Rehabilitation clinics need to get people on their feet early after a stroke or a spinal cord injury. Two therapists now hold such a patient up and move the legs by hand, and they tire within minutes. The clinics want a lower-limb rehabilitation exoskeleton on a rolling lifting frame, with its own stool. One therapist straps in a seated patient who may have no control of the legs. The machine raises the patient, carries as much of the weight as needed and moves both legs through a slow walk, on the spot or across the room.

No leg should have to be lifted over the machine during boarding. The legs must fit people of different build without spare parts. Patient and therapist must each be able to stop all powered movement with one press. The machine works indoors on smooth floors, is wiped down daily, and moves between rooms. It is a premium product: fit and safety come before price.

| Need | Target or limit |
|---|---|
| Yearly volume | 100 |
| Patients | 150 to 190 cm, up to 100 kg |
| Hip breadth | 350 to 410 mm |
| Seat height | 420 to 520 mm |
| Raising | from the seat until the feet are 50 mm clear, within 15 s |
| Hip movement | 95° forward, 15° back |
| Knee movement | straight to 100° bent |
| Hip and knee speed | 150°/s |
| Handrail | 500 N down on one side |
| Doorway | 1,000 mm wide, 2,000 mm high |
| Mass with stool | 170 kg at most |
| Voltage near the patient | 60 V DC at most |
| Work away from the mains | 2 h at a mean 250 W |

**Design reasoning**

**What the patient asks of the machine**

1. **Body sizes.** Common body proportions put the hip at 0.53 of stature, with thigh and shank at about 0.245 each. For 150 to 190 cm the hip stands 795 to 1,007 mm high, and thigh and shank each measure about 368 to 466 mm.

2. **Lifted load.** I allow 22 kg for carriage, back and harness and 25 kg for both machine legs. With the patient that makes 147 kg, or 1,442 N.

**Holding a person up without tipping**

3. **A column behind the patient.** An overhead hoist loses at the door. A 190 cm patient on an 11 mm sole, 50 mm off the floor, reaches 1,961 mm, which leaves 39 mm for sling and hoist. My column is 1,515 mm high.

4. **Long base beams.** The hips hang 622 mm ahead of the column's front. A base ending there would need 125 × 622 / 440 = 177 kg of counterweight at the rear castors, more than the whole mass limit. So two 70 × 70 × 3 beams carry the front castors to 855 mm, ahead of the hips. Each front castor then bears roughly 75 kg against its 120 kg rating. The front pair is rigid and keeps the frame on course; the rear pair swivels and brakes.

5. **Column.** Two 50 × 50 × 5 steel uprights carry one size 20 rail each. Patient and legs bend each upright with 1,226 N × 0.70 m / 2 = 429 N·m, about 40 MPa at the rail's screw holes. Blocks 290 mm apart see 1,226 × 0.66 / 0.29 / 2 = 1.4 kN each, small for this size.

6. **Lift screw.** A 20 × 5 ball screw gives 0.64 N·m × 5 × 0.95 × 0.9 × 2π / 0.005 m = 3,400 N at 50 mm/s. A sliding screw of the same lead, at 30 % efficiency, would need 3.8 N·m where the gearmotor's rating gives 3.0. The ball screw can run back under load, so the motor has a spring-applied brake. It still lacks a hand release to let the patient down without power, which must be added.

**Getting in, and fitting the pelvis**

7. **Legs that open.** Each leg hangs on an upright barrel in a hip block. A sprung latch holds it at 0, 25 or 50° outward, so the patient boards past an open leg. The leg must be closed before it is lifted high, or it would rise into the handrail. Until it is closed, a switch in each hip block must keep the lift from rising to the rail, and from moving at all above it, where an open leg would come down on the rail.

8. **Hip width.** Each pelvic arm slides in a channel of the pelvic beam. A plunger picks one of seven holes, 12 mm apart, for 318 to 462 mm between the hip links. Two M8 knobs then clamp the arm. With half the patient's weight and a machine leg on it and the hip drive at peak, an arm is twisted by (500 + 123) × 0.23 + 91 = 234 N·m; a 16 mm rib stiffens the beam's back against this.

9. **Harness.** Two leg straps bear the weight. Each runs from the pelvic beam, behind the hip axis, under the seat to a tab ahead of it. Vest and belts keep the trunk upright.

**Driving hip and knee**

10. **Torque.** The worst point of the stride is hip 50°, knee 70°. The hip holds (10 kg × 0.15 m + 6 × 0.26 + 10 × 0.21) × 9.81 = 51 N·m: thigh, shank with foot, and machine leg. A level shank asks (6 × 0.28 + 5 × 0.19) × 9.81 = 26 N·m of the knee.

11. **Flat rotary drive.** A linear actuator across the hip's 129° range keeps only cos 64.5° = 43 % of its lever at the ends. I use a frameless motor and a flat 100:1 strain-wave set on the joint axis. It gives 0.62 × 100 × 0.76 = 47 N·m rated, 91 N·m peak, and 2,850 / 100 = 28.5 rpm, or 171°/s. The hip exceeds the rating only briefly. Speeding the legs up comes on top and is still to be worked out against the peak. The knee takes the same drive, so thigh and shank share one module, apart from the stop ring, the sockets and some leads.

12. **Joint structure.** One 70 × 86 × 8 crossed-roller ring carries each joint. Twelve M4 screws on a 32 mm circle hold the flexspline. At peak each resists 91 / 0.016 / 12 = 474 N by friction, which needs 3.2 kN of preload at 0.15; class 10.9 gives about 5 kN. Steel lugs on the hub meet teeth in the gear housing at the ends of the range.

**Legs that grow, feet that give**

13. **Length.** Each module has a 130 mm slide on acetal liners, driven by a Tr10×2 screw. It pushes 0.35 N·m × 2π / 0.002 m × 0.2 = 220 N; the lower leg hanging on the thigh's slide weighs about 120 N. The lead angle is 4°, so the screw holds unpowered. The thigh sets to 370–500 mm and the shank to 285–415 mm.

14. **Ankle.** It is passive, with 20° each way between two springs. A motor there would add mass where the hip pays most for it.

**Power and stopping**

15. A 48 V, 12 Ah battery stands at the column's foot. One trailing cable feeds the controller behind the back plate. From there 48 V and CAN run by hip cable to the thigh and by knee cable to the shank, with slack loops at the joints. Stop buttons on the pendant and the column's back open a two-channel relay. It cuts the lift, drops its brake and disables all leg drives.

**Making a hundred a year**

- Frame: sawn tube and laser-cut S235, welded. The uprights are drilled and tapped after welding, so that the rails lie parallel.
- Leg structure: milled 7075. Hubs, housings and shafts: turned, with the fits that must run true cut in one chucking where possible.
- Sheet parts and guards: laser-cut, and bent or rolled where needed.
- Link covers: moulded ABS, 200 of each hand a year, with 2.5 mm walls and 0.7° draft. These large visible skins are the only pieces that earn a mould.
- Housing caps, backpack and heel cups: printed in nylon powder.
- Pads and straps: cut and sewn. The back, lumbar and thigh cushions peel off for washing.
- The two column covers need their edges broken by hand before coating.
- Bought: motors, gears, bearings, rails, screws, castors, drives, battery, buckles.

**Assembly and service**

1. Weld and coat the frame; fit beams, castors, rails, ball screw and carriage.
2. Close the column's front, then fit battery, driver and power unit through the back, which is also how they are changed. Add the back cover and the handrails.
3. Build each module from the bearing outward. Choose the shim so that the hub collar stands 0.01 to 0.02 mm proud of the hub.
4. Join hip link, thigh, shank and foot.
5. Bolt back and pelvis to the carriage. Push each barrel up into its block; fit disc, latch, stop key and lid; slide the block onto its pelvic arm and close it with the upright.
6. Plug in the cables, zero the encoders, prove the stop circuit, and add the remaining straps.

**Check against the brief**

| Target | Verdict |
|---|---|
| 100 a year | met by the choice of processes |
| 100 kg patient | met for lift and column by the sums above; pelvis and harness to be proved by a load test |
| 150 to 190 cm | **missed** above about 169 cm: the shank ends at 415 mm, and 190 cm needs 466. An ankle bar 55 mm longer would give 340 to 470. At 150 cm the thigh is 2 mm too long |
| Hip breadth 350 to 410 | met between the hip links, 318 to 462 mm; the uprights above them stand at most 416 mm apart and their tabs turn in to 390, so 410 is to be tested and the tabs bent less if they press; thigh cushions brush below 390, by up to about 11 mm at 366, and must be cut narrower |
| Seat 420 to 520 | met, 472 mm |
| Feet 50 mm clear, 15 s | time met, 490 / 50 = 9.8 s; the hip axis rises to 1,125 mm, which lifts the tallest patient's soles 107 mm, less the sag of the harness, to be tested |
| Hip 95° / 15° | range met, 107° / 20° with the controller stopping 1° early; a level thigh over a bent knee asks 108 − 26 = 82 N·m, and how long the motor bears that is to be worked out |
| Knee 0 to 100° | met, to 111° |
| 150°/s | met at 48 V, 171°/s; below about 42 V it falls short, so the battery must cut off above that |
| Handrail 500 N | met by the tube: 500 N × 0.93 m at the grip's tip makes about 250 MPa where it yields at 350; bracket and side housing to be tested |
| Doorway | met: 874 mm with both brake pedals outward, about 1,665 mm high with the lift up |
| 170 kg | estimated at 135 to 150 kg; to be weighed |
| 60 V | 48 V nominal, 54.6 V when 13 lithium cells are full; braking motors can push it higher, so the power unit must get a clamp below 60 V |
| 2 h | met when new, 48 × 12 / 250 = 2.3 h; the battery must be replaced before it falls to 87 % of its capacity |
| Weight carried as needed | all of it, 3,400 N against 1,442 N; how lift and sole sensors hold a set share through a stride is to be worked out |
| Wiped down daily | **missed** by pads and straps: knit, spacer fabric and webbing soak, so they need a coated surface |
| Boarding | to be tested, from the front between the beams, 600 mm apart |
| One-press stop | met for a therapist behind the column; **missed** for the patient while the pendant is parked, 670 mm behind the hips. Its free lead of about 0.8 m is too short to hold it in front, so each handrail must carry a stop button beside the grip, on the same relay |

**What stays open**

- Hip and knee have no brakes. After a stop the leg sinks against gear friction, and 62 − 47 = 15 N·m of that is too little against a pull of 51 N·m. A relay must then short the motor windings as a drag; the sinking speed is to be measured.
- A straight leg held level needs (10 × 0.20 + 6 × 0.75 + 10 × 0.45) × 9.81 = 108 N·m, more than the peak. The knee must bend first.
- At widths 438 and 462 the thighs pass the grips by an estimated 20 and 8 mm, so hands stay off the grips there. To keep hands from being crushed, the handrails must move outward until a gripping hand clears the thigh at 462 mm; how far is to be worked out, with the bracket's added load.
- At width 318 the shin guards can meet when the thighs are set to 420 mm or longer. Such patients need 342 or wider.
- The hip axis starts 163 mm above the stool, while a seated hip lies roughly 100 mm above its seat. A thicker cushion may close only 520 − 472 = 48 mm of this 63 mm gap, so the hip axis must also start about 15 mm lower, which leaves 92 mm under the tallest patient's feet. The left thigh, parked sloping down, would sink into that seat, so both must park nearly level, and the pelvic pad must end higher. Boarding trials must show whether thighs and pad then clear the seat.

None of these changes is in the model that follows. Stop buttons, lift switches, brake release, voltage clamp, motor relays and handrails must be put right before any patient uses it. Longer ankle bars and the hip height hold up its release too, since the machine doesn't yet fit everyone you named.

design.py (build123d, millimetres) builds the pieces and their assembly, and ends with product, the parts list, where each made piece names the folder of its shop programs. Its other words: bodies: what moves as one, the first standing still; joins: how the copies of a body hold; joints: a tree, each at 0 in the pose drawn; stops: copies that meet at the end of a range; couples: gears, screws, belts and cables; springs: their two ends; cables: drawn only; order: each copy with the way it comes from, and how far; show: about six seconds of the product at work; bends: pressed aside as the other moves; carries: the load of its use; yearly: how many are made in a year; spec: the ratings, loads, sizes and flows of such a product; drives: what moves each axis; tools: tool points with their payload; tolerances: datums, sizes and fits that matter, by piece. Part 1 of 5:

FILE: design.py
"""Lower-limb rehabilitation exoskeleton on a castered lifting frame, parked over its stool. Left is the patient's left, +x."""
import math
from collections import defaultdict, namedtuple

from build123d import *


# ---------------------------------------------------------------- Axes and pose
SIDES = {"left": 1, "right": -1}
LIFT_TRAVEL = 490
WIDTH_STEP, WIDTH_STEPS = 12, 3
WIDTH_TRAVEL = WIDTH_STEP * WIDTH_STEPS  # each way on each side: 318 to 462 between the hips
SWING_X, HIP_Y, HIP_Z = 220, -622, 635
SWING_STEP, SWING_STEPS = 25, 2
LEAN, LEAN_ABOVE = 3, 110  # the legs lean inward about a point in the hip barrel
HIP_RANGE, KNEE_RANGE, ANKLE_RANGE = (-21, 108), (-2, 112), 20
THIGH_RANGE, SHANK_RANGE = (370, 500), (285, 415)
THIGH, SHANK, ANKLE_HEIGHT = 385, 382, 75
SWING = {"left": 0, "right": SWING_STEP}
HIP = {"left": 62, "right": 81}
KNEE = {"left": 56, "right": 88}
ANKLE = -6

# ---------------------------------------------------------------- Base
BEAM, BEAM_WALL, BEAM_R, BEAM_LENGTH = 70, 3, 4.5, 1400
BEAM_X, BEAM_FRONT, BEAM_Z = 335, -908, 135
CASTOR_HEIGHT = BEAM_Z - BEAM / 2
WHEEL_D, WHEEL_W, AXLE_D, CASTOR_TRAIL = 75, 30, 8, 35
FRONT_CASTOR_Y, REAR_CASTOR_Y = -855, 440
FRONT_CASTOR_HOLES = [(0, -44), (0, 44)]
REAR_CASTOR_HOLES = [(x, y) for x in (-23, 23) for y in (-30, 30)]
CROSS_W, CROSS_H, CROSS_WALL, CROSS_R, CROSS_Y = 80, 60, 6, 9, 82  # the wall bears the uprights
PAD_T, FLANGE_T, FLANGE_LENGTH = 12, 6, 136
CROSS_HALF = BEAM_X - BEAM / 2 - PAD_T - FLANGE_T
FLANGE_HOLES = [(x, y) for x in (-54, 54) for y in (-14, 14)]

# ---------------------------------------------------------------- Column and lift
COLUMN_FOOT, COLUMN_TOP, COLUMN_DEPTH, SKIN = BEAM_Z + CROSS_H / 2, 1515, 100, 1.5
POST, POST_WALL, POST_R, POST_X, POST_LENGTH = 50, 5, 7.5, 150, 1340
POST_Y = COLUMN_DEPTH - POST / 2
COLUMN_HALF, BAY_HALF = POST_X + POST / 2 + SKIN, POST_X - POST / 2
SLOT_X, SLOT_W, SLOT_Z = 125, 27, (474, 1239)
SIDE_SCREW_Z, BACK_SCREW_Z = (230, 560, 1280, 1470), (200, 620, 1040, 1440)
RAIL_Z, RAIL_LENGTH, RAIL_PITCH, BLOCK_HEIGHT = 420, 880, 60, 30  # HGR20 rail with HGH20CA blocks
RAIL_HOLES = [20 + RAIL_PITCH * k for k in range(15)]
RAIL_Y = POST_Y - POST / 2
RAIL_STOP_Z, RAIL_STOP_SCREWS = (RAIL_Z - 9, RAIL_Z + RAIL_LENGTH + 9), (-11, 11)  # 12 past each end of the travel
BLOCK_Z, BLOCK_HOLES = (470, 760), [(x, z) for x in (-16, 16) for z in (-18, 18)]
SCREW_Y, FOOT_PLATE_Z, HEAD_PLATE_Z, PLATE_T = 52, 400, 1240, 10
SUPPORT_PILOT, SUPPORT_CIRCLE = 40, 50  # FK15 and FF15 screw supports
MOTOR_POST, MOTOR_POSTS, MOTOR_PLATE_T, LIFT_MOTOR_CIRCLE = 66, [(x, y) for x in (-42, 42) for y in (-18, 18)], 6, 52
NUT_Z, NUT_BRACKET_H = 470, 40
NUT_HOLES = [(x, y) for x in (-16.6, 16.6) for y in (-16.6, 16.6)]  # SFU2005 flange
NUT_BOLTS = [(x, z) for x in (-28, 28) for z in (10, 30)]
EQUIPMENT_Y, EQUIPMENT_Z, EQUIPMENT_X, EQUIPMENT_EARS = 88, 1000, 73, [(0, -72), (0, 72)]  # the trailing cable rises between power unit and upright
CABLE_WAY_X = 80
BATTERY_Y, BATTERY_FEET = 51, [(x, y) for x in (-105, 105) for y in (18, 36)]
END_SWITCH_Z, END_SWITCH_HOLES = (440, 1280), (62, 76)
STOP_AT, SWITCH_AT, SOCKET_AT = (85, 1400), (-85, 1170), (-80, 450)  # on the column's back
LEAD_AT, CLAMP_AT = (30, 1328), 140
SCALE_X, SCALE_TOP, SCALE_W, SCALE_LENGTH, SCALE_STEP = 92, 1136, 32, 540, 20
HOUSING_W, HOUSING_D, HOUSING_WALL, HOUSING_R, HOUSING_Y, HOUSING_Z, HOUSING_LENGTH, HOUSING_CAP = 50, 70, 3, 6, 50, 656, 575, 14
HOUSING_BOLT_Y, HOUSING_BOLT_Z, KNOB_Z, KEY_HOLE = 64, (700, 870, 1190), 1003, 15
HAND_X, HAND_Z, HAND_D, HAND_WALL, HAND_BEND = 340, 942, 30, 4, 60
HAND_FRONT, HAND_REAR, GRIP_RISE, GRIP_LENGTH, GRIP_START, GRIP_D = -783, 170, 43, 160, -655, 45
HANDLE_TURN, HANDLE_ROLL, HANDLE_LENGTH, HANDLE_START = 63, 42, 260, 58  # the therapist's handle turns inward and upward
BRACKET_Y, BRACKET_T, BRACKET_H, BRACKET_SET_SCREWS, HAND_JOINT = 56, 44, 58, (-6, 14), 4
BRACKET_BOLTS = [(y, z) for y in (-13, 13) for z in (-19, 19)]
SPIGOT_D, SPIGOT_LENGTH = HAND_D - 2 * HAND_WALL - 0.3, 100
PENDANT_Z = 790
BRACKET_REACH = HAND_X - COLUMN_HALF - HOUSING_W

# ---------------------------------------------------------------- Carriage and pelvis
CARRIAGE_Y, CARRIAGE_Z, CARRIAGE_HALF = RAIL_Y - BLOCK_HEIGHT, (430, 800), 173
ARM_T, ARM_ROOT, ARM_TIP, ARM_ROOT_BOLTS, ARM_TIP_BOLTS = 20, (506, 718), (720, 800), (525, 620, 665, 700), (735, 760, 785)
NOSE_Y, NOSE_T, MOUNT_Z, MOUNT_H = -300, 12, 812, 60
ARM_REACH = CARRIAGE_Y - PLATE_T - (NOSE_Y + NOSE_T)
MOUNT_BOLTS = [(x, z) for x in (-50, 50) for z in (-17, 17)]
TRAIL_AT, TRAIL_HOLE = (-120, 729), 14
PELVIS_Y, PELVIS_Z, PELVIS_T, PELVIS_HALF, PELVIS_UNDER, BACK_T, LUMBAR_T = -394, 754, 29, 168, 40, 6, 4
BACK_Y = PELVIS_Y + PELVIS_T
RIB_T, RIB_TOP = 16, 18  # along the pelvic beam's back
RIB_Y, KNOB_SCREW = BACK_Y + RIB_T, 40
MOUNT_T = NOSE_Y - BACK_Y - BACK_T
BAND_T, BAND_H, BAND_R, BAND_X, BAND_TAIL, BAND_TIP = 16, 52, 60, 180, 37, -672
BAND_Y = PELVIS_Y + 2
CLAMP_X, BACK_PAD_Z, LUMBAR_PAD_Z, SLING_TOP = (80, 122), 908, 826, 726
INDEX_X, INDEX_DROP, INDEX_M, INDEX_PIN = 46, 18, 8, 5  # the plunger that sets the hip width
KNUCKLE_W, KNUCKLE_H, KNUCKLE_T, KNUCKLE_EDGE, KNUCKLE_PIN, WINDOW_PLAY = 28, 34, 10, 2, 6, 0.5
KNUCKLE_Y = BAND_T / 2 - 1  # proud of the inner face
KNUCKLE_PIN_DEEP = 9.5  # blind, so that the thread keeps its wall
SLING_T, SLING_R, SLING_WING, SLING_BACK = 15, 50, 80, 256
STRAP_SCREWS, STRAP_PLATE_T = [(9, -10), (9, 10)], 3  # from the end of a strap that bears the patient
LEG_STRAP_X, LEG_STRAP_Y, SHOULDER_X, SHOULDER_Z = 138, PELVIS_Y + 3, 34, 1143
WING_T, WING_X, WING_Z = 10, 76, 1096
WING_SCREWS = [(y, 0) for _, y in STRAP_SCREWS]
LUMBAR_SCREWS = [(x, PELVIS_Z + z) for x in (-80, 80) for z in (-33, 46, 76)]
LUMBAR_EAR_X, LUMBAR_EAR_Z, LUMBAR_BAR, LUMBAR_STRAP_TURN = 131, 816, 6, 45
PACK_Z, PACK_W, PACK_SPAN, PACK_D = 975, 156, (-120, 100), 62
PACK_SCREWS = [(x, z) for x in (-70, 70) for z in (-85, 70)]
CONTROLLER_EARS = [(x, z) for x in (-45, 45) for z in (-82, 82)]
PACK_PORT_DEPTH, PACK_PORT_DROP, POWER_PORT_D = 30, 92, 16
HIP_BLOCK_OUT, HIP_BLOCK_D, HIP_BLOCK_Z, HIP_BLOCK_H = 26, 70, 718, 74
HIP_BLOCK_IN = SWING_X - BAND_X
BAND_GROOVE = [PELVIS_Z - HIP_BLOCK_Z + way * (BAND_H / 2 + 0.1) for way in (-1, 1)]
LID_T, LID_EDGE, LID_SINK, LID_SCREWS = 8, 6, 4, [(BAND_T / 2 - HIP_BLOCK_IN, y) for y in (-15, 15)]
UPRIGHT_T, UPRIGHT_W, UPRIGHT_TOP, BELT_SLOT, BELT_Z, BELT_TURN = 8, 26, 935, 10, 897, 2
TAB_FROM, TAB_END, TAB_BELT_Z, TAB_BELT_TURN = HIP_BLOCK_D / 2 + 2, 41, 38.5, 76
UPRIGHT_SCREWS, DEPTH_SCREWS = [(y, z) for y in (-26, 26) for z in (5, 68)], (-20, 20)
BARREL_D, BUSH_D, BUSH_FLANGE, BUSH_LENGTH, DISC_D, DISC_T, DISC_RIM = 32, 36, 40, 16, 44, 16, 5
DISC_Z, DISC_SCREWS, DISC_SINK = HIP_BLOCK_H - DISC_T - 0.5, [(-10.5, 0), (10.5, 0)], 5.5
DISC_PINS, DISC_PIN_DEEP = [(0, -9.5), (0, 9.5)], 16  # they carry the swing torque from barrel to disc
LATCH_T, LATCH_SLOT, LATCH_SLOT_Z = 5, 5.3, 54
LATCH_NOSE, LATCH_R, LATCH_BORE, LATCH_FLOOR, LATCH_TRAVEL = 19.5, 27.5, 8, 18, 6
LATCH_SPRING_D, LATCH_WIRE, LATCH_COILS, LATCH_SPRING, LATCH_FREE = 7.4, 0.7, 9, 20, 25  # 0.9 N/mm: 4 N at rest, 10 N pressed
TONGUE_W, TONGUE_END, TONGUE_PINS, CRANK_AT, CRANK_LAG = 26, 116, (90, 107), 57, 5

# ---------------------------------------------------------------- Leg module: X down the link, Z outward from the base's inner face
HEAD_R, BODY_R, SPAN, WAIST_R, BASE_T = 56, 47, 250, 60, 12
RIDGE_H, RIDGE_FROM, RIDGE_SLOPE = 12, 72, 30
RIDGE_RUN = RIDGE_H / math.tan(math.radians(RIDGE_SLOPE))
CUFF_Y, CUFF_ROW = 35, [92 + 8 * k for k in range(20)]
LINK_T, LINK_W, LINK_Z, DISC_R, TAIL_T = 12, 46, -2, 40, 4
LINK_IN = LINK_Z - LINK_T
OUTPUT_CIRCLE, OUTPUT_PILOT, OUTPUT_DOWEL, CASE_CIRCLE, CASE_D = 58, 30, 21.5, 99, 106
ROLLER_BORE, ROLLER_D, ROLLER_W, ROLLER_Z = 70, 86, 8, 3  # RA7008 crossed-roller ring
CLAMP_GAP, SHIM_T = 0.4, 0.2  # under the gear housing's flange, so that its spigot bears on the outer race; under the inner race
HUB_TOP, FLEX_CIRCLE, FLEX_PILOT, FLEX_D = 12.5, 32, 24, 62  # size 25 flat strain-wave set
FLEX_SCREWS, FLEX_FIRST = 12, 15  # the first in degrees
SPLINE_D, SPLINE_CIRCLE, SPLINE_Z, SPLINE_T, SPLINE_SINK = 85, 75, 20, 10, 4.8
STOP_RING_T, STOP_TOOTH, STOP_PINS = 2, 24, [(x, y) for x in (-23.5, 23.5) for y in (-13.5, 13.5)]  # hard stops of hip and knee; the tooth in degrees
SHIELD_Z, CASE_TOP, CAN_D, CAN_TOP = SPLINE_Z + SPLINE_T, 34, 74, 56.5
STATOR_D, STATOR_BORE, STATOR_Z, STATOR_H, ROTOR_BORE, ROTOR_Z, ROTOR_H = 68, 42, 35.5, 15, 28, 40, 8
SHAFT_D, SHAFT_FLAT, SHAFT_Z, SHAFT_TOP, SET_SCREW_Z, ROD_D = 12, 5, 17, 58.5, 20, 4
MAGNET_Z = SHAFT_TOP - 1.5  # the output magnet stands proud of the steel shaft
ENCODER_SCREWS, LEAD_HOLE, SHAFT_BORE, SHIELD_GROOVE = [(0, -16), (0, 16)], 5.5, 5, 82.6
SLIDER_W, SLIDER_T, SLIDER_Z, SLIDER_X = 58, 7, 3.5, (60, 245)  # at the shortest setting
LINER_X, LINER_OUT, LINER_IN, LINER_Z, LINER_PLAY = (58, 272), 32, 24, 2, 0.05
LINK_SCREWS, LINK_FROM = [(x, y) for x in (195, 215, 235) for y in (-16.5, 16.5)], 186
GUIDE_T, GUIDE_Y = 3, 37.5
DECK = BASE_T + GUIDE_T
MOTOR_BRIDGE_X, BEARING_BRIDGE_X, DRIVE_X, CARRIER_X = 103, 131.5, (165, 236), 150
MOTOR_BRIDGE_T, BEARING_BRIDGE_T, BEARING_FLANGE, CARRIER_T, BRIDGE_FOOT = 8, 9, 1, 12, 10
JOURNAL, COUPLING_LENGTH, COUPLING_GAP = BEARING_BRIDGE_T + 2 * BEARING_FLANGE + 0.1, 12, 0.5
GUIDE_END_SCREWS = [(264, -36), (264, 36)]
GUIDE_SCREWS = [(x, y) for x in (MOTOR_BRIDGE_X, BEARING_BRIDGE_X, *DRIVE_X) for y in (-GUIDE_Y, GUIDE_Y)]
LEAD_Z, LEAD, GEARMOTOR_EARS, NUT_EARS, CARRIER_SCREWS = 30, 2, (-8.5, 8.5), (-11, 11), (-6.5, 6.5)
BOARD_X, BOARD_Z, BOARD_L, BOARD_W, BOARD_T, BOARD_POST = 117, 48, 92, 66, 1.6, 22
BOARD_HOLES = [(x - BOARD_X, y) for x in (MOTOR_BRIDGE_X, BEARING_BRIDGE_X) for y in (-BOARD_POST, BOARD_POST)]
PLUGS = {"bus in": (-38, 10), "bus out": (38, 14), "drive": (38, -14), "encoder": (-41, -14), "length motor": (0, 28), "sole": (0, -28), "keypad right": (-27, 28), "keypad left": (-27, -28)}
COVER_TOP, COVER_WALL, COVER_EDGE, COVER_DRAFT, CAP_T = 63, 2.5, 12, 0.7, 1.5
COVER_SCREWS = [(x, y) for x in (60, 255) for y in (-41.5, 41.5)]
KEYPAD_X, KEYPAD_Z, KEYPAD_L, KEYPAD_W, KEYPAD_T = 88, 30, 38, 20, 1
VENT_X, VENT_PITCH, VENTS = 162, 8.5, 7
BADGE_X, BADGE_L, BADGE_W = 118, 64, 56
TOP_PORT_Z, PORT_X, PORT_Z, PORT_D, PORT_SINK, SOCKET_IN, SOCKET_OUT = 45, (84, 240), 42, 11, 1, 5, 10

# ---------------------------------------------------------------- Cuffs, ankle, foot and stool
THIGH_PLATE_T, THIGH_PLATE_R, THIGH_FLANGE, CUFF_EDGE, THIGH_SCREWS = 5, 6.5, 12.5, 8, (156, 180, 212, 244)
THIGH_PLATE_IN = 50  # from the middle of the thigh pad to the plate's inner edge
FLAP_X, FLAP_IN = 22, 33  # the flap starts so far from the middle of the thigh pad
THIGH_PAD_X, THIGH_PAD_L, THIGH_PAD_W, THIGH_PAD_T, THIGH_PAD_Z = 236, 220, 164, 35, -104
ANCHOR_X, ANCHOR_T, ANCHOR_BAR, ANCHOR_SCREWS = 188, 3, 23, (-32, -16, 0, 16, 32)
THIGH_STRAP_X, THIGH_STRAP_TURN = ANCHOR_X + 9, 64
SHIN_X, SHIN_SCREWS, FORK_FOOT_T, FORK_TONGUE_T, FORK_TONGUE_W = 164, (-16, 0, 16), 8, 8, 16
PRONG_D, PRONG_ROOT, PRONG_TIP, PRONG_SHORT = 11, 31, 5.6, 18  # centres of the prongs at shank and saddle; they end so far short of the guard's middle
PRONG_FLANGE, PRONG_KNEE, PRONG_KNEE_R = 9, 45, 17
FORK_FOOT_TAIL, PRONG_TAIL = 6, 4  # behind the screws, where the calf straps pass
GUARD_Y, GUARD_Z, GUARD_T, GUARD_H, GUARD_R, GUARD_TURN, GUARD_END = 81, -84, 4, 110, 60, 33, 25
GUARD_SLOT, GUARD_BAR, CALF_STRAP_Y, CALF_STRAP_TURN = 7, 5, 20.5, 37
GUARD_BLOCK_T, GUARD_ARM_SCREWS, GUARD_SCREWS = 7, (-6, 6), (-13.5, 13.5)
SHIN_PAD_T, SHIN_PAD_H, SHIN_PAD_TURN, SHIN_PAD_END = 24, 156, 60, 12
ANKLE_PIN_D, ANKLE_GAP, ANKLE_T, ANKLE_HALF, LUG_R, LUG_D, STOP_D, SPRING_D, SPRING_SEAT = 15, 1, 14, 37, 16, 8, 8, 11, 33.5
SPRING_WIRE, SPRING_COILS, SPRING_FREE = 1.8, 9, 36  # 15 N/mm each: 2.7 N m at the stops
ANKLE_M, ANKLE_THREAD, ANKLE_RELIEF, ANKLE_RELIEF_D, ANKLE_HEAD_R = 10, 13, 3, 7.8, 12
LUG_SHIFT = -LUG_R * math.sin(math.radians(ANKLE))
TOE_SPRING, HEEL_SPRING = (round(SPRING_SEAT - LUG_D / 2 + way * LUG_SHIFT, 2) for way in (-1, 1))
SOLE_Z, OUTSOLE_T, FOOT_T, TREAD_T, HEEL_Y, HEEL_R, BALL_Y, BALL_R, TOE_LINE = -70, 3, 6, 2, -28, 37, 143, 52, 115
FOOT_TAB = LINK_IN - ANKLE_GAP - ANKLE_T / 2 - SOLE_Z
FOOT_BOLTS, SENSORS = (-22, 0, 22), [(0, -12), (0, 85)]
CUP_WALL, CUP_H, CUP_SIDE_H, CUP_FRONT, CUP_BACK = 3, 56, 30, 44, HEEL_Y - HEEL_R - 1
STAY_T, STAY_W, STAY_FOOT, STAY_LEG = 2, 36, 26, 44
STAY_SCREWS, HEEL_SCREWS = [(x, CUP_BACK + 17) for x in (-10, 10)], [(x, z) for x in (-12, 12) for z in (22, 34)]
FOOT_STRAP_Y, INSTEP_Y, INSTEP_FROM = 84, 22, 30
INSTEP_SCREWS = [(INSTEP_FROM - x, INSTEP_Y + y) for x, y in STRAP_SCREWS]
SOLE_LEAD_Y = 45
TREAD_SCREWS = [(-35, 106), (0, 106), (35, 106), (-32, 35), (32, 35), (10, 6)]
STOOL_TUBE, STOOL_WALL, STOOL_R, STOOL_X, STOOL_Y, STOOL_DEPTH, STOOL_H = 30, 1.5, 2, 227, -560, 370, 406
SEAT_W, SEAT_D, SEAT_BOARD, SEAT_T = 510, 400, 12, 54
SEAT_SCREWS = (-140, 140)

WEBBING_T, CLOTH_T, FLAT_BINDING = 2, 1, 5

# Metric screws: pitch, clearance hole, cap head, key
METRIC = {3: (0.5, 3.4, 5.5, 2.5), 4: (0.7, 4.5, 7, 3), 5: (0.8, 5.5, 8.5, 4), 6: (1, 6.6, 10, 5), 8: (1.25, 9, 13, 6), 10: (1.5, 11, 16, 8)}
RIVET_NUT = {6: (9, 12), 8: (11, 16)}  # hole, and length when set
X, Y, Z = Vector(1, 0, 0), Vector(0, 1, 0), Vector(0, 0, 1)
CUT, LEAD_IN, TIGHT = Mode.SUBTRACT, 0.5, 0.01
ROTOR_SEAT = (21 - TIGHT) / 2  # 6801 bearing


# ================================================================ Features
def spot(origin, way, along=None):
    """A place on a face: its z points out of the face."""
    return Location(Plane(origin=origin, x_dir=along, z_dir=way)) if along else Location(Plane(origin=origin, z_dir=way))


def on_top(points, z):
    return [spot((x, y, z), Z) for x, y in points]


def underneath(points, z):
    return [spot((x, y, z), -Z) for x, y in points]


def bolt_circle(d, count, start=0):
    return [(d / 2 * math.cos(a), d / 2 * math.sin(a)) for a in (math.radians(start + 360 * k / count) for k in range(count))]


def block(x, y, z, mode=Mode.ADD):
    with Locations((sum(x) / 2, sum(y) / 2, sum(z) / 2)):
        Box(abs(x[1] - x[0]), abs(y[1] - y[0]), abs(z[1] - z[0]), mode=mode)


def boss(spots, d, height):
    with Locations(*spots):
        Cylinder(d / 2, height, align=(Align.CENTER, Align.CENTER, Align.MIN))


def drill(spots, d, depth):
    with Locations(*spots):
        Cylinder(d / 2, depth, align=(Align.CENTER, Align.CENTER, Align.MAX), mode=CUT)


def seat_bore(spots, d, depth):
    """A seat with a lead-in chamfer."""
    drill(spots, d, depth)
    with Locations(*spots):
        Cone(d / 2, d / 2 + LEAD_IN, LEAD_IN, align=(Align.CENTER, Align.CENTER, Align.MAX), mode=CUT)


def tap(spots, m, depth):
    """A blind thread, with the tap drill's hole below it."""
    drill(spots, m - METRIC[m][0], depth + 2 * METRIC[m][0])
    drill(spots, m, depth)


def clear(spots, m, depth, sink=0):
    """A clearance hole, counterbored for a cap head if sink is given."""
    drill(spots, METRIC[m][1], depth)
    if sink:
        drill(spots, METRIC[m][2] + 1, sink)


def countersink(spots, m, depth):
    """A hole for an ISO 10642 screw."""
    with Locations(*spots):
        Cone(0.5 * m, 1.12 * m, 0.62 * m, align=(Align.CENTER, Align.CENTER, Align.MAX), mode=CUT)
    clear(spots, m, depth)


def shape(*corners):
    """A closed outline; a corner with a third number is rounded to that radius."""
    with BuildSketch() as sketch:
        Polygon(*[c[:2] for c in corners], align=None)
        for x, y, r in (c for c in corners if len(c) > 2):
            fillet(sketch.vertices().sort_by_distance((x, y, 0))[0], r)
    return sketch.sketch


def both_sides(*corners):
    """An outline that is symmetric about Y, from the corners of its +x half."""
    return shape(*corners, *[(-c[0], *c[1:]) for c in corners[::-1] if c[0]])


def rounded(x, y, r):
    """A rectangle between two x and two y, with round corners."""
    with BuildSketch() as sketch, Locations((sum(x) / 2, sum(y) / 2)):
        RectangleRounded(abs(x[1] - x[0]), abs(y[1] - y[0]), r)
    return sketch.sketch


def slot(a, b, width):
    """A slot with its end centres at a and b."""
    with BuildSketch() as sketch:
        SlotCenterPoint(((a[0] + b[0]) / 2, (a[1] + b[1]) / 2), b, width)
    return sketch.sketch


def sector(r, middle, span, corner):
    """A slice of a circle, with its two outer corners rounded."""
    rim = [Vector(r, 0).rotate(Axis.Z, middle + k * span / 2) for k in (-1, 0, 1)]
    with BuildSketch() as sketch:
        with BuildLine():
            ThreePointArc(*rim)
            Polyline(rim[2], (0, 0), rim[0])
        make_face()
        fillet([v for v in sketch.vertices() if v.center().length > 1], corner)
    return sketch.sketch


def prism(outline, start, end, plane=Plane.XY, mode=Mode.ADD):
    extrude(plane.offset(start) * outline, end - start, dir=plane.z_dir, mode=mode)


def turn(*profile):
    """Revolves corners (radius, z) about Z."""
    revolve(Plane.XZ * shape(*profile), Axis.Z)


def sleeve(bore, d, z0, z1):
    turn((bore / 2, z0), (d / 2, z0), (d / 2, z1), (bore / 2, z1))


def box_tube(w, h, wall, r, start, end, plane=Plane.XY):
    prism(rounded((-w / 2, w / 2), (-h / 2, h / 2), r), start, end, plane)
    prism(rounded((wall - w / 2, w / 2 - wall), (wall - h / 2, h / 2 - wall), r - wall), start, end, plane, CUT)


def k_factor(radius, t):
    return 0.38 if radius <= t else 0.43 if radius <= 3 * t else 0.5


def allowance(angle, radius, t):
    return math.radians(abs(angle)) * (radius + k_factor(radius, t) * t)


def bend_axis(bend, t):
    start, skew, angle, radius = bend
    return Pos(*start) * Rot(0, 0, skew) * Pos(0, 0, t + radius if angle > 0 else -radius)


def across_bend(bend, t):
    """Takes the flat beyond a bend to where it lies once folded."""
    pivot, (_, _, angle, radius) = bend_axis(bend, t), bend
    return pivot * Rot(0, -angle, 0) * Pos(-allowance(angle, radius, t), 0, 0) * pivot.inverse()


def beside(face, line, x):
    """What of a face lies beyond x across a bend line, or short of the line if x is None."""
    far = 4000
    return face.intersect(line * Pos(-far if x is None else x, -far / 2, -1) * Solid.make_box(far, far, 2)).faces()


def on_line(line, shapes):
    return [s for s in shapes if all(abs(Plane(line).to_local_coords(v.center()).X) < 1e-4 for v in s.vertices())]


def fold(blank, t, bends):
    """Adds a blank of thickness t, folded in turn at each bend (start of the bend in the flat, skew, angle, inside radius); a positive angle folds up."""
    rest, place = blank.face(), Location()
    for bend in bends:
        start, skew, angle, radius = bend
        line, length, pivot = Pos(*start) * Rot(0, 0, skew), allowance(angle, radius, t), bend_axis(bend, t)
        for face in beside(rest, line, None):
            leg = Solid.extrude(face, (0, 0, t))
            ends = on_line(line, leg.faces())
            add([place * leg, *[place * Solid.revolve(f, abs(angle), Axis(pivot.position, -pivot.y_axis.direction * angle)) for f in ends]])
        rest = Compound(beside(rest, line, length))
        place *= across_bend(bend, t)
    add([place * Solid.extrude(face, (0, 0, t)) for face in rest.faces()])


def stretches(blank, t, bends):
    """The flats and rolls of a soft blank in turn: each with its face in the flat, the place where it starts, and its bend if it is a roll."""
    rest, place = blank.face(), Location()
    for bend in bends:
        start, skew, angle, radius = bend
        line, length = Pos(*start) * Rot(0, 0, skew), allowance(angle, radius, t)
        yield from ((face, place, None) for face in beside(rest, line, None))
        yield from ((face, place, bend) for face in beside(Compound(beside(rest, line, 0)), line * Pos(length, 0), None))
        rest, place = Compound(beside(rest, line, length)), place * across_bend(bend, t)
    yield from ((face, place, None) for face in rest.faces())


def rolled(at, t, bend):
    """Where a point of the flat lies on a roll."""
    if not bend:
        return Pos(at)
    start, skew, angle, radius = bend
    share = (at - Vector(*start)).dot(X.rotate(Axis.Z, skew)) / allowance(angle, radius, t)
    return across_bend((start, skew, angle * max(share, 1e-12), radius), t) * Pos(at)


def cut_edges(face, blank):
    """The edges of a stretch that lie on the blank's outline."""
    outline = blank.face().outer_wire()
    return [edge for edge in face.outer_wire().edges() if outline.distance_to(edge @ 0.5) < 1e-4]


def stations(edge, bend):
    """Shares of an edge's length, about ten degrees of its turning apart."""
    turning = (edge % 0).get_angle(edge % 1) + (math.degrees(edge.length / bend[3]) if bend else 0)
    count = min(math.ceil(turning / 10), 20) + 2 if turning > 0.01 else 1
    return [k / count for k in range(count + 1)]


def drape(blank, t, bends, ply=None):
    """Adds a soft blank as it hangs, or its ply between two levels: the outline runs on smoothly through each roll."""
    parts, (low, high) = [], ply or (0, t)
    for face, place, bend in stretches(blank, t, bends):
        if not bend:
            parts.append(place * Pos(0, 0, low) * Solid.extrude(face, (0, 0, high - low)))
            continue
        start, skew, angle, _ = bend
        pivot, section = bend_axis(bend, t), Pos(*start) * Rot(0, 0, skew) * Pos(0, 0, (low + high) / 2) * Face.make_rect(1200, high - low, Plane.YZ)
        roll = Solid.revolve(section, abs(angle), Axis(pivot.position, -pivot.y_axis.direction * angle))
        inside = (rolled(face.center(), t, bend) * Pos(0, 0, (low + high) / 2)).position
        for side in Wire.combine(cut_edges(face, blank)):
            rows = [[rolled(edge @ share, t, bend) for share in stations(edge, bend)] for edge in side.edges()]
            knife = Shell([Face.make_surface_from_curves(*[Edge.make_spline([(at * Pos(0, 0, z)).position for at in row], parameters=list(range(len(row)))) for z in (-1, t + 1)]) for row in rows])
            roll = min(roll.split(knife, Keep.ALL), key=lambda piece: piece.distance_to(inside))
        parts.append(place * roll)
    add(parts)


def binding_section(out, t):
    """Tape is folded flat round a thin edge, and stands half round on a thick one."""
    if t <= FLAT_BINDING:
        return Wire.make_polygon([(out * reach + Z * level) * t for reach, level in ((0, 0), (0.4, 0.25), (0.4, 0.75), (0, 1))])
    return Wire([Edge.make_three_point_arc((0, 0, 0), (out + Z) * t / 2, Z * t), Edge.make_line(Z * t, (0, 0, 0))])


def bind(blank, t, bends):
    """Adds the binding that runs all round a soft blank."""
    skin, flat = [], blank.face()
    for face, place, bend in stretches(blank, t, bends):
        for edge in cut_edges(face, blank):
            way = -1 if flat.is_inside(edge @ 0.5 + (edge % 0.5).cross(Z) * 0.1) else 1
            sections = [place * rolled(edge @ share, t, bend) * binding_section((edge % share).cross(Z) * way, t) for share in stations(edge, bend)]
            skin += Shell.make_loft(sections).faces()
    add(Solid(Shell(skin)))


def holes(points, d):
    """Round holes in a sketch."""
    with Locations(*points):
        Circle(d / 2, mode=CUT)


def other_hand(part, about=Plane.XZ):
    with BuildPart() as mirrored:
        add(part.mirror(about))
    return mirrored.part


# ================================================================ Standard parts
def socket(m, top, key):
    with BuildSketch() as hexagon:
        RegularPolygon(key / 2, 6, major_radius=False)
    prism(hexagon.sketch, top - 0.4 * m, top, mode=CUT)


def make_cap_screw(m, length):
    head = METRIC[m][2] / 2
    with BuildPart() as screw:
        turn((0, -length), (0.4 * m, -length), (m / 2, 0.1 * m - length), (m / 2, 0), (head, 0), (head, 0.9 * m), (head - 0.1 * m, m), (0, m))
        socket(m, m, METRIC[m][3])
    return screw.part


def make_button_screw(m, length):
    with BuildPart() as screw:
        turn((0, -length), (m / 2, -length), (m / 2, 0), (0.95 * m, 0), (0.86 * m, 0.22 * m), (0.42 * m, 0.55 * m), (0, 0.55 * m))
        socket(m, 0.55 * m, 0.6 * m)
    return screw.part


def make_countersunk_screw(m, length):
    with BuildPart() as screw:
        turn((0, -length), (m / 2, -length), (m / 2, -0.62 * m), (1.12 * m, 0), (0, 0))
        socket(m, 0, 0.6 * m)
    return screw.part


def make_tapping_screw(d, length):
    with BuildPart() as screw:
        turn((0, -length), (d / 2, 0.8 * d - length), (d / 2, 0), (0.95 * d, 0), (0.95 * d, 0.45 * d), (0.6 * d, 0.8 * d), (0, 0.8 * d))
    return screw.part


def make_ring(bore, d, z0, z1):
    """Dowels, washers, set screws, inserts, magnets, springs, seals and bearing rings, drawn plain."""
    with BuildPart() as ring:
        sleeve(bore, d, z0, z1)
    return ring.part


def make_flanged_bush(bore, d, length, flange, flange_t):
    with BuildPart() as bush:
        sleeve(bore, d, flange_t - length, 0)
        sleeve(bore, flange, 0, flange_t)
    return bush.part


def make_nut(m, flats, height):
    with BuildPart() as nut:
        with BuildSketch():
            RegularPolygon(flats / 2, 6, major_radius=False)
            Circle(m / 2, mode=CUT)
        extrude(amount=height)
    return nut.part


def make_rivet_nut(m):
    d, length = RIVET_NUT[m]
    return make_ring(m, d, -length, 0)


def make_hole_plug(d, wall):
    """Its four barbed fingers catch behind the wall."""
    r = d / 2 - 0.1
    with BuildPart() as plug:
        turn((0, 0), (r - 0.8, 0), (r - 0.8, -wall - 3), (r - 0.3, -wall - 3), (r + 0.5, -wall - 0.5), (r + 0.5, -wall - 0.1), (r, -wall - 0.1), (r, 0), (r + 1.6, 0), (r, 0.8), (0, 0.8))
        block((-d, d), (-1, 1), (-d, 0), CUT)
        block((-1, 1), (-d, d), (-d, 0), CUT)
    return plug.part


def make_socket(d):
    r = d / 2
    with BuildPart() as socket_and_plug:
        turn((0, -SOCKET_IN), (r, -SOCKET_IN), (r, 0), (r + 1.5, 0), (r + 1.5, 2), (r + 0.5, 2), (r + 0.5, SOCKET_OUT, 1), (0, SOCKET_OUT))
    return socket_and_plug.part


def make_o_ring(bore, cord):
    with BuildPart() as ring:
        Torus((bore + cord) / 2, cord / 2)
    return ring.part


# ================================================================ Base
def make_base_beam():
    with BuildPart() as beam:
        box_tube(BEAM, BEAM, BEAM_WALL, BEAM_R, -BEAM_LENGTH, 0, Plane.XZ)
        for at, pattern in ((FRONT_CASTOR_Y, FRONT_CASTOR_HOLES), (REAR_CASTOR_Y, REAR_CASTOR_HOLES)):
            drill(underneath([(x, at - BEAM_FRONT + y) for x, y in pattern], -BEAM / 2), RIVET_NUT[6][0], BEAM_WALL)
    return beam.part


def make_beam_pad():
    with BuildPart() as pad:
        prism(rounded((-FLANGE_LENGTH / 2, FLANGE_LENGTH / 2), (-27, 27), 4), 0, PAD_T)
        drill(on_top(FLANGE_HOLES, PAD_T), 10, PAD_T)
    return pad.part


def make_cross_member():
    with BuildPart() as member:
        box_tube(CROSS_W, CROSS_H, CROSS_WALL, CROSS_R, -CROSS_HALF, CROSS_HALF, Plane.YZ)
        drill(underneath([(0, 0)], -CROSS_H / 2), 6.6, CROSS_WALL)  # vent for welding
    return member.part


def make_cross_flange():
    with BuildPart() as flange:
        prism(rounded((-FLANGE_LENGTH / 2, FLANGE_LENGTH / 2), (-BEAM / 2, BEAM / 2), 4), 0, FLANGE_T)
        clear(on_top(FLANGE_HOLES, FLANGE_T), 10, FLANGE_T)
    return flange.part


def make_beam_plug():
    """Ribbed insert for 70 x 70 x 3 tube."""
    inside = BEAM / 2 - BEAM_WALL
    with BuildPart() as plug:
        prism(rounded((-BEAM / 2, BEAM / 2), (-BEAM / 2, BEAM / 2), 3), 0, 5)
        prism(rounded((-inside, inside), (-inside, inside), 2), -16, 0)
        block((-inside + 3, inside - 3), (-inside + 3, inside - 3), (-16, 0), CUT)
        block((-8, 8), (-BEAM, BEAM), (-16, 0), CUT)
    return plug.part


def make_wheel():
    with BuildPart() as wheel:
        turn((AXLE_D / 2 + 0.05, -WHEEL_W / 2), (10, -WHEEL_W / 2), (12, -10), (22, -10), (24, -WHEEL_W / 2), (WHEEL_D / 2, -WHEEL_W / 2, 7),
             (WHEEL_D / 2, WHEEL_W / 2, 7), (24, WHEEL_W / 2), (22, 10), (12, 10), (10, WHEEL_W / 2), (AXLE_D / 2 + 0.05, WHEEL_W / 2))
    return wheel.part


def make_front_fork():
    axle, inside = WHEEL_D / 2 - CASTOR_HEIGHT, WHEEL_W / 2 + 0.3
    with BuildPart() as fork:
        block((-26, 26), (-53, 53), (-5, 0))
        for side in (-1, 1):
            prism(shape((-53, -5), (-46, -30), (-14, axle - 12, 10), (14, axle - 12, 10), (46, -30), (53, -5)), side * inside, side * 26, Plane.YZ)
            boss([spot((side * 26, 0, axle), side * X)], 14, 6)
        boss([spot((-26, 0, axle), X)], AXLE_D, 52)
        clear(on_top(FRONT_CASTOR_HOLES, 0), 6, 5)
    return fork.part


def make_castor_plate():
    with BuildPart() as plate:
        prism(rounded((-30, 30), (-38, 38), 5), -5, 0)
        sleeve(0, 44, -12, -5)
        sleeve(0, 12, -17, -12)
        sleeve(0, 20, -19, -17)
        clear(on_top(REAR_CASTOR_HOLES, 0), 6, 5)
    return plate.part


def make_castor_fork():
    axle, inside = WHEEL_D / 2 - CASTOR_HEIGHT, WHEEL_W / 2 + 0.3
    with BuildPart() as fork:
        prism(shape((-22, -12.1), (-22, -24), (CASTOR_TRAIL - 8, axle - 12, 10), (CASTOR_TRAIL + 14, axle - 12, 10), (CASTOR_TRAIL + 14, -12.1)), -inside - 3, inside + 3, Plane.XZ)
        block((-30, 80), (-inside, inside), (-90, -16.9), CUT)
        prism(shape((CASTOR_TRAIL + 10, -12.1), (92, -12.1), (102, -34), (97, -36), (90, -24), (CASTOR_TRAIL + 10, -22)), -inside - 3, inside + 3, Plane.XZ)  # brake pedal
        boss([spot((CASTOR_TRAIL, -inside - 7, axle), Y)], AXLE_D, 2 * inside + 14)
        drill([Location()], 12.1, 20)
    return fork.part


# ================================================================ Column and lift
def make_upright(side):
    with BuildPart() as post:
        box_tube(POST, POST, POST_WALL, POST_R, 0, POST_LENGTH)
        drill([spot((0, -POST / 2, RAIL_Z + z - COLUMN_FOOT), -Y) for z in RAIL_HOLES], 5, POST_WALL)
        drill([spot((x, -POST / 2, z - COLUMN_FOOT), -Y) for z in RAIL_STOP_Z for x in RAIL_STOP_SCREWS], 5, POST_WALL)
        drill([spot((0, POST / 2, z - COLUMN_FOOT), Y) for z in BACK_SCREW_Z], 4, POST_WALL)
        drill([spot((side * POST / 2, 0, z - COLUMN_FOOT), side * X) for z in SIDE_SCREW_Z], 4, POST_WALL)
        drill([spot((side * POST / 2, HOUSING_BOLT_Y - POST_Y, z - COLUMN_FOOT), side * X) for z in HOUSING_BOLT_Z], RIVET_NUT[8][0], POST_WALL)
        if side > 0:
            drill([spot((-POST / 2, y - POST_Y, z - COLUMN_FOOT), -X) for z in END_SWITCH_Z for y in END_SWITCH_HOLES], 3, POST_WALL)
    return post.part


def make_floor_plate():
    with BuildPart() as plate:
        prism(rounded((-115, 115), (-47, 47), 4), 0, FLANGE_T)
        drill(on_top(BATTERY_FEET, FLANGE_T), 5, FLANGE_T)
    return plate.part


def make_screw_plate():
    """Carries a screw support between the uprights; the ball screw enters its slot from the front."""
    with BuildPart() as plate:
        block((-BAY_HALF, BAY_HALF), (-28, 40), (0, PLATE_T))
        block((-11, 11), (-28, 0), (0, PLATE_T), CUT)
        drill(on_top([(0, 0)], PLATE_T), SUPPORT_PILOT + 0.5, PLATE_T)
        drill(on_top([(-CABLE_WAY_X, 10), (CABLE_WAY_X, 10)], PLATE_T), 30, PLATE_T)  # cable ways
        drill(on_top(bolt_circle(SUPPORT_CIRCLE, 4, 45), PLATE_T), 5, PLATE_T)
        drill(on_top(MOTOR_POSTS, PLATE_T), 6, PLATE_T)
    return plate.part


def make_equipment_plate():
    with BuildPart() as plate:
        block((-BAY_HALF, BAY_HALF), (-85, 85), (0, 3))
        clear(on_top([(side * EQUIPMENT_X + x, y) for side in (-1, 1) for x, y in EQUIPMENT_EARS], 3), 4, 3)
    return plate.part


def make_equipment_box(depth):
    """The lift driver and the power unit: cases on a cooling plate with two tapped holes."""
    with BuildPart() as case:
        block((-34, 34), (-80, 80), (0, 6))
        block((-34, 34), (-64, 64), (6, depth))
        drill(on_top(EQUIPMENT_EARS, 6), 4, 6)
    return case.part


def make_battery():
    """A hard case on a mounting flange."""
    with BuildPart() as battery:
        prism(rounded((-96, 96), (-43, 43), 6), 0, 200)
        block((-112, 112), (-43, 43), (0, 5))
        clear(on_top(BATTERY_FEET, 5), 5, 5)
    return battery.part


def make_rail():
    with BuildPart() as rail:
        prism(both_sides((10, 0), (10, -5), (7, -8), (7, -10), (10, -13), (10, -17.5)), 0, RAIL_LENGTH)
        clear([spot((0, -17.5, z), -Y) for z in RAIL_HOLES], 5, 17.5, 8.5)
    return rail.part


def make_rail_stop():
    """Keeps the blocks on the rail if the lift overruns an end switch."""
    with BuildPart() as stop:
        prism(rounded((-20, 20), (-8, 8), 3), 0, PLATE_T)
        clear(on_top([(x, 0) for x in RAIL_STOP_SCREWS], PLATE_T), 5, PLATE_T)
    return stop.part


def make_rail_block():
    with BuildPart() as runner:
        block((-22, 22), (-BLOCK_HEIGHT, -4.6), (-38.5, 38.5))
        prism(both_sides((10.05, 0), (10.05, -5), (7.05, -8), (7.05, -10), (10.05, -13), (10.05, -17.55)), -40, 40, mode=CUT)
        drill([spot((x, -BLOCK_HEIGHT, z), -Y) for x, z in BLOCK_HOLES], 5, 6)
    return runner.part


def make_ball_screw():
    """20 x 5, with ends for FF15 and FK15; z = 0 is the underside of the lower plate."""
    head = HEAD_PLATE_Z + PLATE_T - FOOT_PLATE_Z
    with BuildPart() as screw:
        turn((0, -9), (7.48, -9), (7.48, 8.5), (10, 8.5), (10, head - 17), (7.48, head - 17), (7.48, head + 25), (6, head + 25), (6, head + 42), (0, head + 42))
    return screw.part


def make_ball_nut():
    with BuildPart() as nut:
        sleeve(20.1, 58, -10, 0)
        block((-30, 30), (-22, 22), (-10, 0), Mode.INTERSECT)
        sleeve(20.1, 35.96, 0, 40)
        clear(on_top(NUT_HOLES, 0), 6, 10)
    return nut.part


def make_screw_support(flange, pilot):
    with BuildPart() as support:
        prism(rounded((-26, 26), (-26, 26), 6), 0, flange)
        sleeve(0, SUPPORT_PILOT, -pilot, 0)
        drill(on_top([(0, 0)], flange), 15, flange + pilot)
        clear(on_top(bolt_circle(SUPPORT_CIRCLE, 4, 45), flange), 5, flange, flange - 7)
    return support.part


def make_coupling(d, length, bore_a, bore_b):
    with BuildPart() as coupling:
        sleeve(bore_a, d, 0, length / 2)
        sleeve(bore_b, d, length / 2, length)
    return coupling.part


MOTOR_POST_PROFILE = [(3.3, 0), (6.5, 0), (7, 0.5), (7, MOTOR_POST - 0.5), (6.5, MOTOR_POST), (3.3, MOTOR_POST)]


def make_motor_post():
    with BuildPart() as post:
        turn(*MOTOR_POST_PROFILE)
    return post.part


def make_motor_plate():
    with BuildPart() as plate:
        prism(rounded((-54, 54), (-29, 29), 5), 0, MOTOR_PLATE_T)
        drill(on_top([(0, 0)], MOTOR_PLATE_T), 40.3, MOTOR_PLATE_T)
        clear(on_top(bolt_circle(LIFT_MOTOR_CIRCLE, 4, 45), MOTOR_PLATE_T), 5, MOTOR_PLATE_T)
        clear(on_top(MOTOR_POSTS, MOTOR_PLATE_T), 6, MOTOR_PLATE_T)
    return plate.part


def make_lift_motor():
    with BuildPart() as motor:
        sleeve(0, 40, -3, 0)
        sleeve(0, 60, 0, 55)
        prism(rounded((-30, 30), (-30, 30), 6), 55, 180)
        drill(underneath([(0, 0)], -3), 14.05, 23)
        drill(underneath(bolt_circle(LIFT_MOTOR_CIRCLE, 4, 45), 0), 5, 12)
    return motor.part


def make_end_switch():
    with BuildPart() as switch:
        block((-8, 8), (31, 82), (0, 8))
        clear(on_top([(0, y) for y in END_SWITCH_HOLES], 8), 3, 8)
    return switch.part


def make_cable_clamp():
    """Stands on the upright's front and grips the pendant's lead."""
    with BuildPart() as clamp:
        block((-7, 7), (-10, 10), (0, 2))
        block((-5, 5), (-5, 5), (2, RAIL_Y - LEAD_AT[0] + 5))
        drill([spot((5, 0, RAIL_Y - LEAD_AT[0]), X)], 5, 10)
    return clamp.part


def make_panel_unit(head_d, head_h):
    """Stop button, main switch and charge socket, for 22 mm panel holes."""
    with BuildPart() as unit:
        turn((0, -36), (11, -36), (11, 0), (15, 0), (15, 4), (10, 4), (10, head_h - 8), (head_d / 2, head_h - 8), (head_d / 2, head_h, 5), (0, head_h))
    return unit.part

def column_cover_blank():
    """X runs round the column from the right side's rear edge, Y up it."""
    side, front, corner = COLUMN_DEPTH - 2 * SKIN - 0.2, 2 * COLUMN_HALF - 4 * SKIN, allowance(90, SKIN, SKIN)
    total, rear = 2 * (side + corner) + front, COLUMN_DEPTH - 0.2
    with BuildSketch() as blank:
        Rectangle(total, COLUMN_TOP - COLUMN_FOOT - 2 * SKIN, align=Align.MIN)
        for way in (-1, 1):
            x = total / 2 + way * SLOT_X
            add(slot((x, SLOT_Z[0] + SLOT_W / 2 - COLUMN_FOOT), (x, SLOT_Z[1] - SLOT_W / 2 - COLUMN_FOOT), SLOT_W), mode=CUT)
            holes([(total / 2 + way * (total / 2 - rear + POST_Y), z - COLUMN_FOOT) for z in SIDE_SCREW_Z], 5)
            holes([(total / 2 + way * (total / 2 - rear + HOUSING_BOLT_Y), z - COLUMN_FOOT) for z in HOUSING_BOLT_Z], 10)
        holes([(rear - LEAD_AT[0], LEAD_AT[1] - COLUMN_FOOT)], PORT_D)
    return blank.sketch, SKIN, [((side, 0), 0, -90, SKIN), ((side + corner + front, 0), 0, -90, SKIN)]


def make_column_cover():
    with BuildPart() as cover:
        fold(*column_cover_blank())
    return cover.part


def back_cover_blank():
    """X runs up the column's back and over its top."""
    back = COLUMN_TOP - COLUMN_FOOT - 2 * SKIN - 1
    with BuildSketch() as blank:
        Rectangle(back + allowance(90, SKIN, SKIN) + COLUMN_DEPTH - SKIN, 2 * COLUMN_HALF, align=(Align.MIN, Align.CENTER))
        holes([(z - COLUMN_FOOT - 1, side * POST_X) for z in BACK_SCREW_Z for side in (-1, 1)], 5)
        holes([(z - COLUMN_FOOT - 1, x) for x, z in (STOP_AT, SWITCH_AT, SOCKET_AT)], 22)
        for first in (90, 1200):  # air slots for battery and lift motor
            for k in range(5):
                add(slot((first + 12 * k, -40), (first + 12 * k, 40), 4), mode=CUT)
    return blank.sketch, SKIN, [((back, 0), 0, -90, SKIN)]


def make_back_cover():
    with BuildPart() as cover:
        fold(*back_cover_blank())
    return cover.part


SCALE_TICKS, SCALE_TICK_X = [30 + SCALE_STEP * k for k in range(25)], (-2, 10)


def make_height_scale():
    with BuildPart() as strip:
        prism(rounded((-SCALE_W / 2, SCALE_W / 2), (-SCALE_LENGTH, 0), 2), 0, 1)
        with Locations(*[(sum(SCALE_TICK_X) / 2, -y, 1) for y in SCALE_TICKS]):
            Box(SCALE_TICK_X[1] - SCALE_TICK_X[0], 0.3, 0.6, mode=CUT)
    return strip.part


def make_side_housing():
    with BuildPart() as housing:
        box_tube(HOUSING_W, HOUSING_D, HOUSING_WALL, HOUSING_R, 0, HOUSING_LENGTH)
        column = [(HOUSING_BOLT_Y - HOUSING_Y, z - HOUSING_Z) for z in HOUSING_BOLT_Z]
        bracket = [(BRACKET_Y + y - HOUSING_Y, HAND_Z + z - HOUSING_Z) for y, z in BRACKET_BOLTS]
        for side, bolts in ((-1, column), (1, bracket)):
            clear([spot((side * HOUSING_W / 2, *at), side * X) for at in bolts], 8, HOUSING_WALL)
            drill([spot((-side * HOUSING_W / 2, *at), -side * X) for at in bolts], KEY_HOLE, HOUSING_WALL)  # for the key
        drill([spot((HOUSING_W / 2, BRACKET_Y - HOUSING_Y, KNOB_Z - HOUSING_Z), X)], RIVET_NUT[6][0], HOUSING_WALL)
    return housing.part


def make_housing_cap():
    w, d = HOUSING_W / 2, HOUSING_D / 2
    with BuildPart() as cap:
        prism(rounded((-w, w), (-d, d), HOUSING_R), 0, HOUSING_CAP)
        fillet(cap.edges().group_by(Axis.Z)[-1], 5.5)
        prism(rounded((3.15 - w, w - 3.15), (3.15 - d, d - 3.15), 3), -10, 0)
        prism(rounded((6 - w, w - 6), (6 - d, d - 6), 2), -10, HOUSING_CAP - 4, mode=CUT)
    return cap.part


def make_hook_knob():
    with BuildPart() as knob:
        turn((0, -12), (3, -12), (3, 0), (5, 0), (5, 9), (9, 13), (9, 18, 2), (0, 18))
    return knob.part


def make_handrail_bracket():
    """Origin on the rail's axis; its root lies toward -X."""
    with BuildPart() as bracket:
        prism(shape((-BRACKET_REACH, -BRACKET_H / 2), (-50, -26), (0, -26), (0, 26), (-50, 26), (-BRACKET_REACH, BRACKET_H / 2)), -BRACKET_T / 2, BRACKET_T / 2)
        sleeve(0, 52, -BRACKET_T / 2, BRACKET_T / 2)
        seat_bore([*on_top([(0, 0)], BRACKET_T / 2), *underneath([(0, 0)], -BRACKET_T / 2)], HAND_D + 0.2, BRACKET_T)
        prism(slot((18 - BRACKET_REACH, 0), (36 - BRACKET_REACH, 0), 20), -BRACKET_T, BRACKET_T, mode=CUT)
        tap([spot((-BRACKET_REACH, z, y), -X) for y, z in BRACKET_BOLTS], 8, 20)
        drill([spot((26, 0, z), X) for z in BRACKET_SET_SCREWS], 6, 14)
    return bracket.part


HANDRAIL_PATH = [Y * HAND_FRONT - Y.rotate(Axis.X, -GRIP_RISE) * GRIP_LENGTH, Y * HAND_FRONT, Y * (BRACKET_Y + HAND_JOINT - 0.25)]
HANDLE_PATH = [Y * (BRACKET_Y + HAND_JOINT + 0.25), Y * HAND_REAR, Y * HAND_REAR + Y.rotate(Axis.X, HANDLE_TURN) * HANDLE_LENGTH]


def make_bent_tube(points, screw, roll):
    """The patient's handrail and the therapist's handle meet in the bracket; each has a hole for its set screw on either side."""
    with BuildPart() as rail:
        with BuildLine():
            FilletPolyline(*points, radius=HAND_BEND)
        with BuildSketch(Plane(points[0], z_dir=points[1] - points[0])):
            Circle(HAND_D / 2)
            Circle(HAND_D / 2 - HAND_WALL, mode=CUT)
        sweep()
        clear([Rot(0, side * roll, 0) * spot((side * HAND_D / 2, BRACKET_Y + screw, 0), side * X) for side in (-1, 1)], 6, 2 * HAND_WALL)
    return rail.part


def make_handrail():
    return make_bent_tube(HANDRAIL_PATH, BRACKET_SET_SCREWS[0], 0)


def make_rear_handle():
    return make_bent_tube(HANDLE_PATH, BRACKET_SET_SCREWS[1], 90 - HANDLE_ROLL)


SPIGOT_PROFILE = [(0, 0), (SPIGOT_D / 2 - 1, 0), (SPIGOT_D / 2, 1), (SPIGOT_D / 2, SPIGOT_LENGTH - 1), (SPIGOT_D / 2 - 1, SPIGOT_LENGTH), (0, SPIGOT_LENGTH)]


def make_handrail_spigot():
    """Bonded into rail and handle, so that they bear on the bracket's whole bore."""
    with BuildPart() as spigot:
        turn(*SPIGOT_PROFILE)
    return spigot.part


def make_grip():
    tip, corner = HANDRAIL_PATH[:2]
    end = Plane(tip, x_dir=X, z_dir=tip - corner)
    with BuildPart() as grip:
        with BuildLine():
            FilletPolyline(tip, corner, Y * GRIP_START, radius=HAND_BEND)
        with BuildSketch(end):
            Circle(GRIP_D / 2)
            Circle(HAND_D / 2 + 0.05, mode=CUT)
        sweep()
        revolve(end * (Plane.XZ * shape((0, 0), (GRIP_D / 2, 0), (GRIP_D / 2, 18, 16), (0, 18))), Axis(tip, end.z_dir))
    return grip.part


def make_handle_sleeve():
    length = HANDLE_LENGTH - HANDLE_START
    with BuildPart() as grip:
        turn((HAND_D / 2 + 0.05, -length), (20, -length, 3), (20, 8, 7), (0, 8), (0, 0), (HAND_D / 2 + 0.05, 0))
    return grip.part


def make_pendant():
    """Hand pendant with lift keys and a stop button; its back is magnetic."""
    with BuildPart() as pendant:
        prism(rounded((-24, 24), (-65, 65), 12), 0, 22)
        fillet(pendant.edges().group_by(Axis.Z)[-1], 5)
        boss(on_top([(0, 38)], 22), 26, 12)
        boss(on_top([(0, 0), (0, -28)], 22), 16, 2)
        drill(underneath([(0, 0)], 0), 20.1, 3)
    return pendant.part


# ================================================================ Carriage and pelvis: upright plates have X across and Y up
def make_carriage_plate():
    with BuildPart() as plate:
        prism(rounded((-CARRIAGE_HALF, CARRIAGE_HALF), (0, CARRIAGE_Z[1] - CARRIAGE_Z[0]), 5), 0, PLATE_T)
        prism(rounded((-95, 95), (105, 325), 20), 0, PLATE_T, mode=CUT)
        at = lambda points: on_top([(x, z - CARRIAGE_Z[0]) for x, z in points], PLATE_T)
        clear(at([(side * POST_X + x, level + z) for side in (-1, 1) for level in BLOCK_Z for x, z in BLOCK_HOLES]), 5, PLATE_T)
        clear(at([(side * SLOT_X, z) for side in (-1, 1) for z in ARM_ROOT_BOLTS]), 8, PLATE_T)
        clear(at([(x, NUT_Z + z) for x, z in NUT_BOLTS]), 6, PLATE_T)
        drill(at([TRAIL_AT]), TRAIL_HOLE, PLATE_T)
    return plate.part


def make_nut_bracket():
    face = CARRIAGE_Y - SCREW_Y
    with BuildPart() as bracket:
        prism(shape((-36, face), (36, face), (36, 27, 10), (-36, 27, 10)), 0, NUT_BRACKET_H)
        seat_bore(underneath([(0, 0)], 0), 36, NUT_BRACKET_H)
        tap(underneath(NUT_HOLES, 0), 6, 12)
        tap([spot((x, face, z), -Y) for x, z in NUT_BOLTS], 6, 12)
    return bracket.part


def make_carriage_arm():
    """X runs forward from the carriage plate."""
    root, low, high = (z - ARM_ROOT[0] for z in (ARM_ROOT[1], *ARM_TIP))
    with BuildPart() as arm:
        prism(shape((0, 0), (25, 0, 10), (70, 120, 60), (ARM_REACH - 30, low, 30), (ARM_REACH, low), (ARM_REACH, high), (ARM_REACH - 50, high, 30), (40, root, 30), (0, root)), -ARM_T / 2, ARM_T / 2)
        prism(slot((85, 178), (205, 231), 40), -ARM_T, ARM_T, mode=CUT)
        tap([spot((0, z - ARM_ROOT[0], 0), -X) for z in ARM_ROOT_BOLTS], 8, 18)
        tap([spot((ARM_REACH, z - ARM_ROOT[0], 0), X) for z in ARM_TIP_BOLTS], 8, 18)
    return arm.part


def make_nose_plate():
    low, high = (z - MOUNT_Z for z in ARM_TIP)
    with BuildPart() as plate:
        prism(both_sides((60, -45, 15), (105, low, 10), (SLOT_X + 14, low, 5), (SLOT_X + 14, high + 10, 5), (70, MOUNT_H / 2, 10)), 0, NOSE_T)
        clear(on_top([*MOUNT_BOLTS, *[(side * SLOT_X, z - MOUNT_Z) for side in (-1, 1) for z in ARM_TIP_BOLTS]], NOSE_T), 8, NOSE_T)
    return plate.part


def make_pelvis_mount():
    with BuildPart() as mount:
        prism(rounded((-65, 65), (-MOUNT_H / 2, MOUNT_H / 2), 10), 0, MOUNT_T)
        prism(rounded((-38, 38), (-20, 20), 12), 0, MOUNT_T, mode=CUT)
        clear(on_top(MOUNT_BOLTS, MOUNT_T), 8, MOUNT_T)
    return mount.part
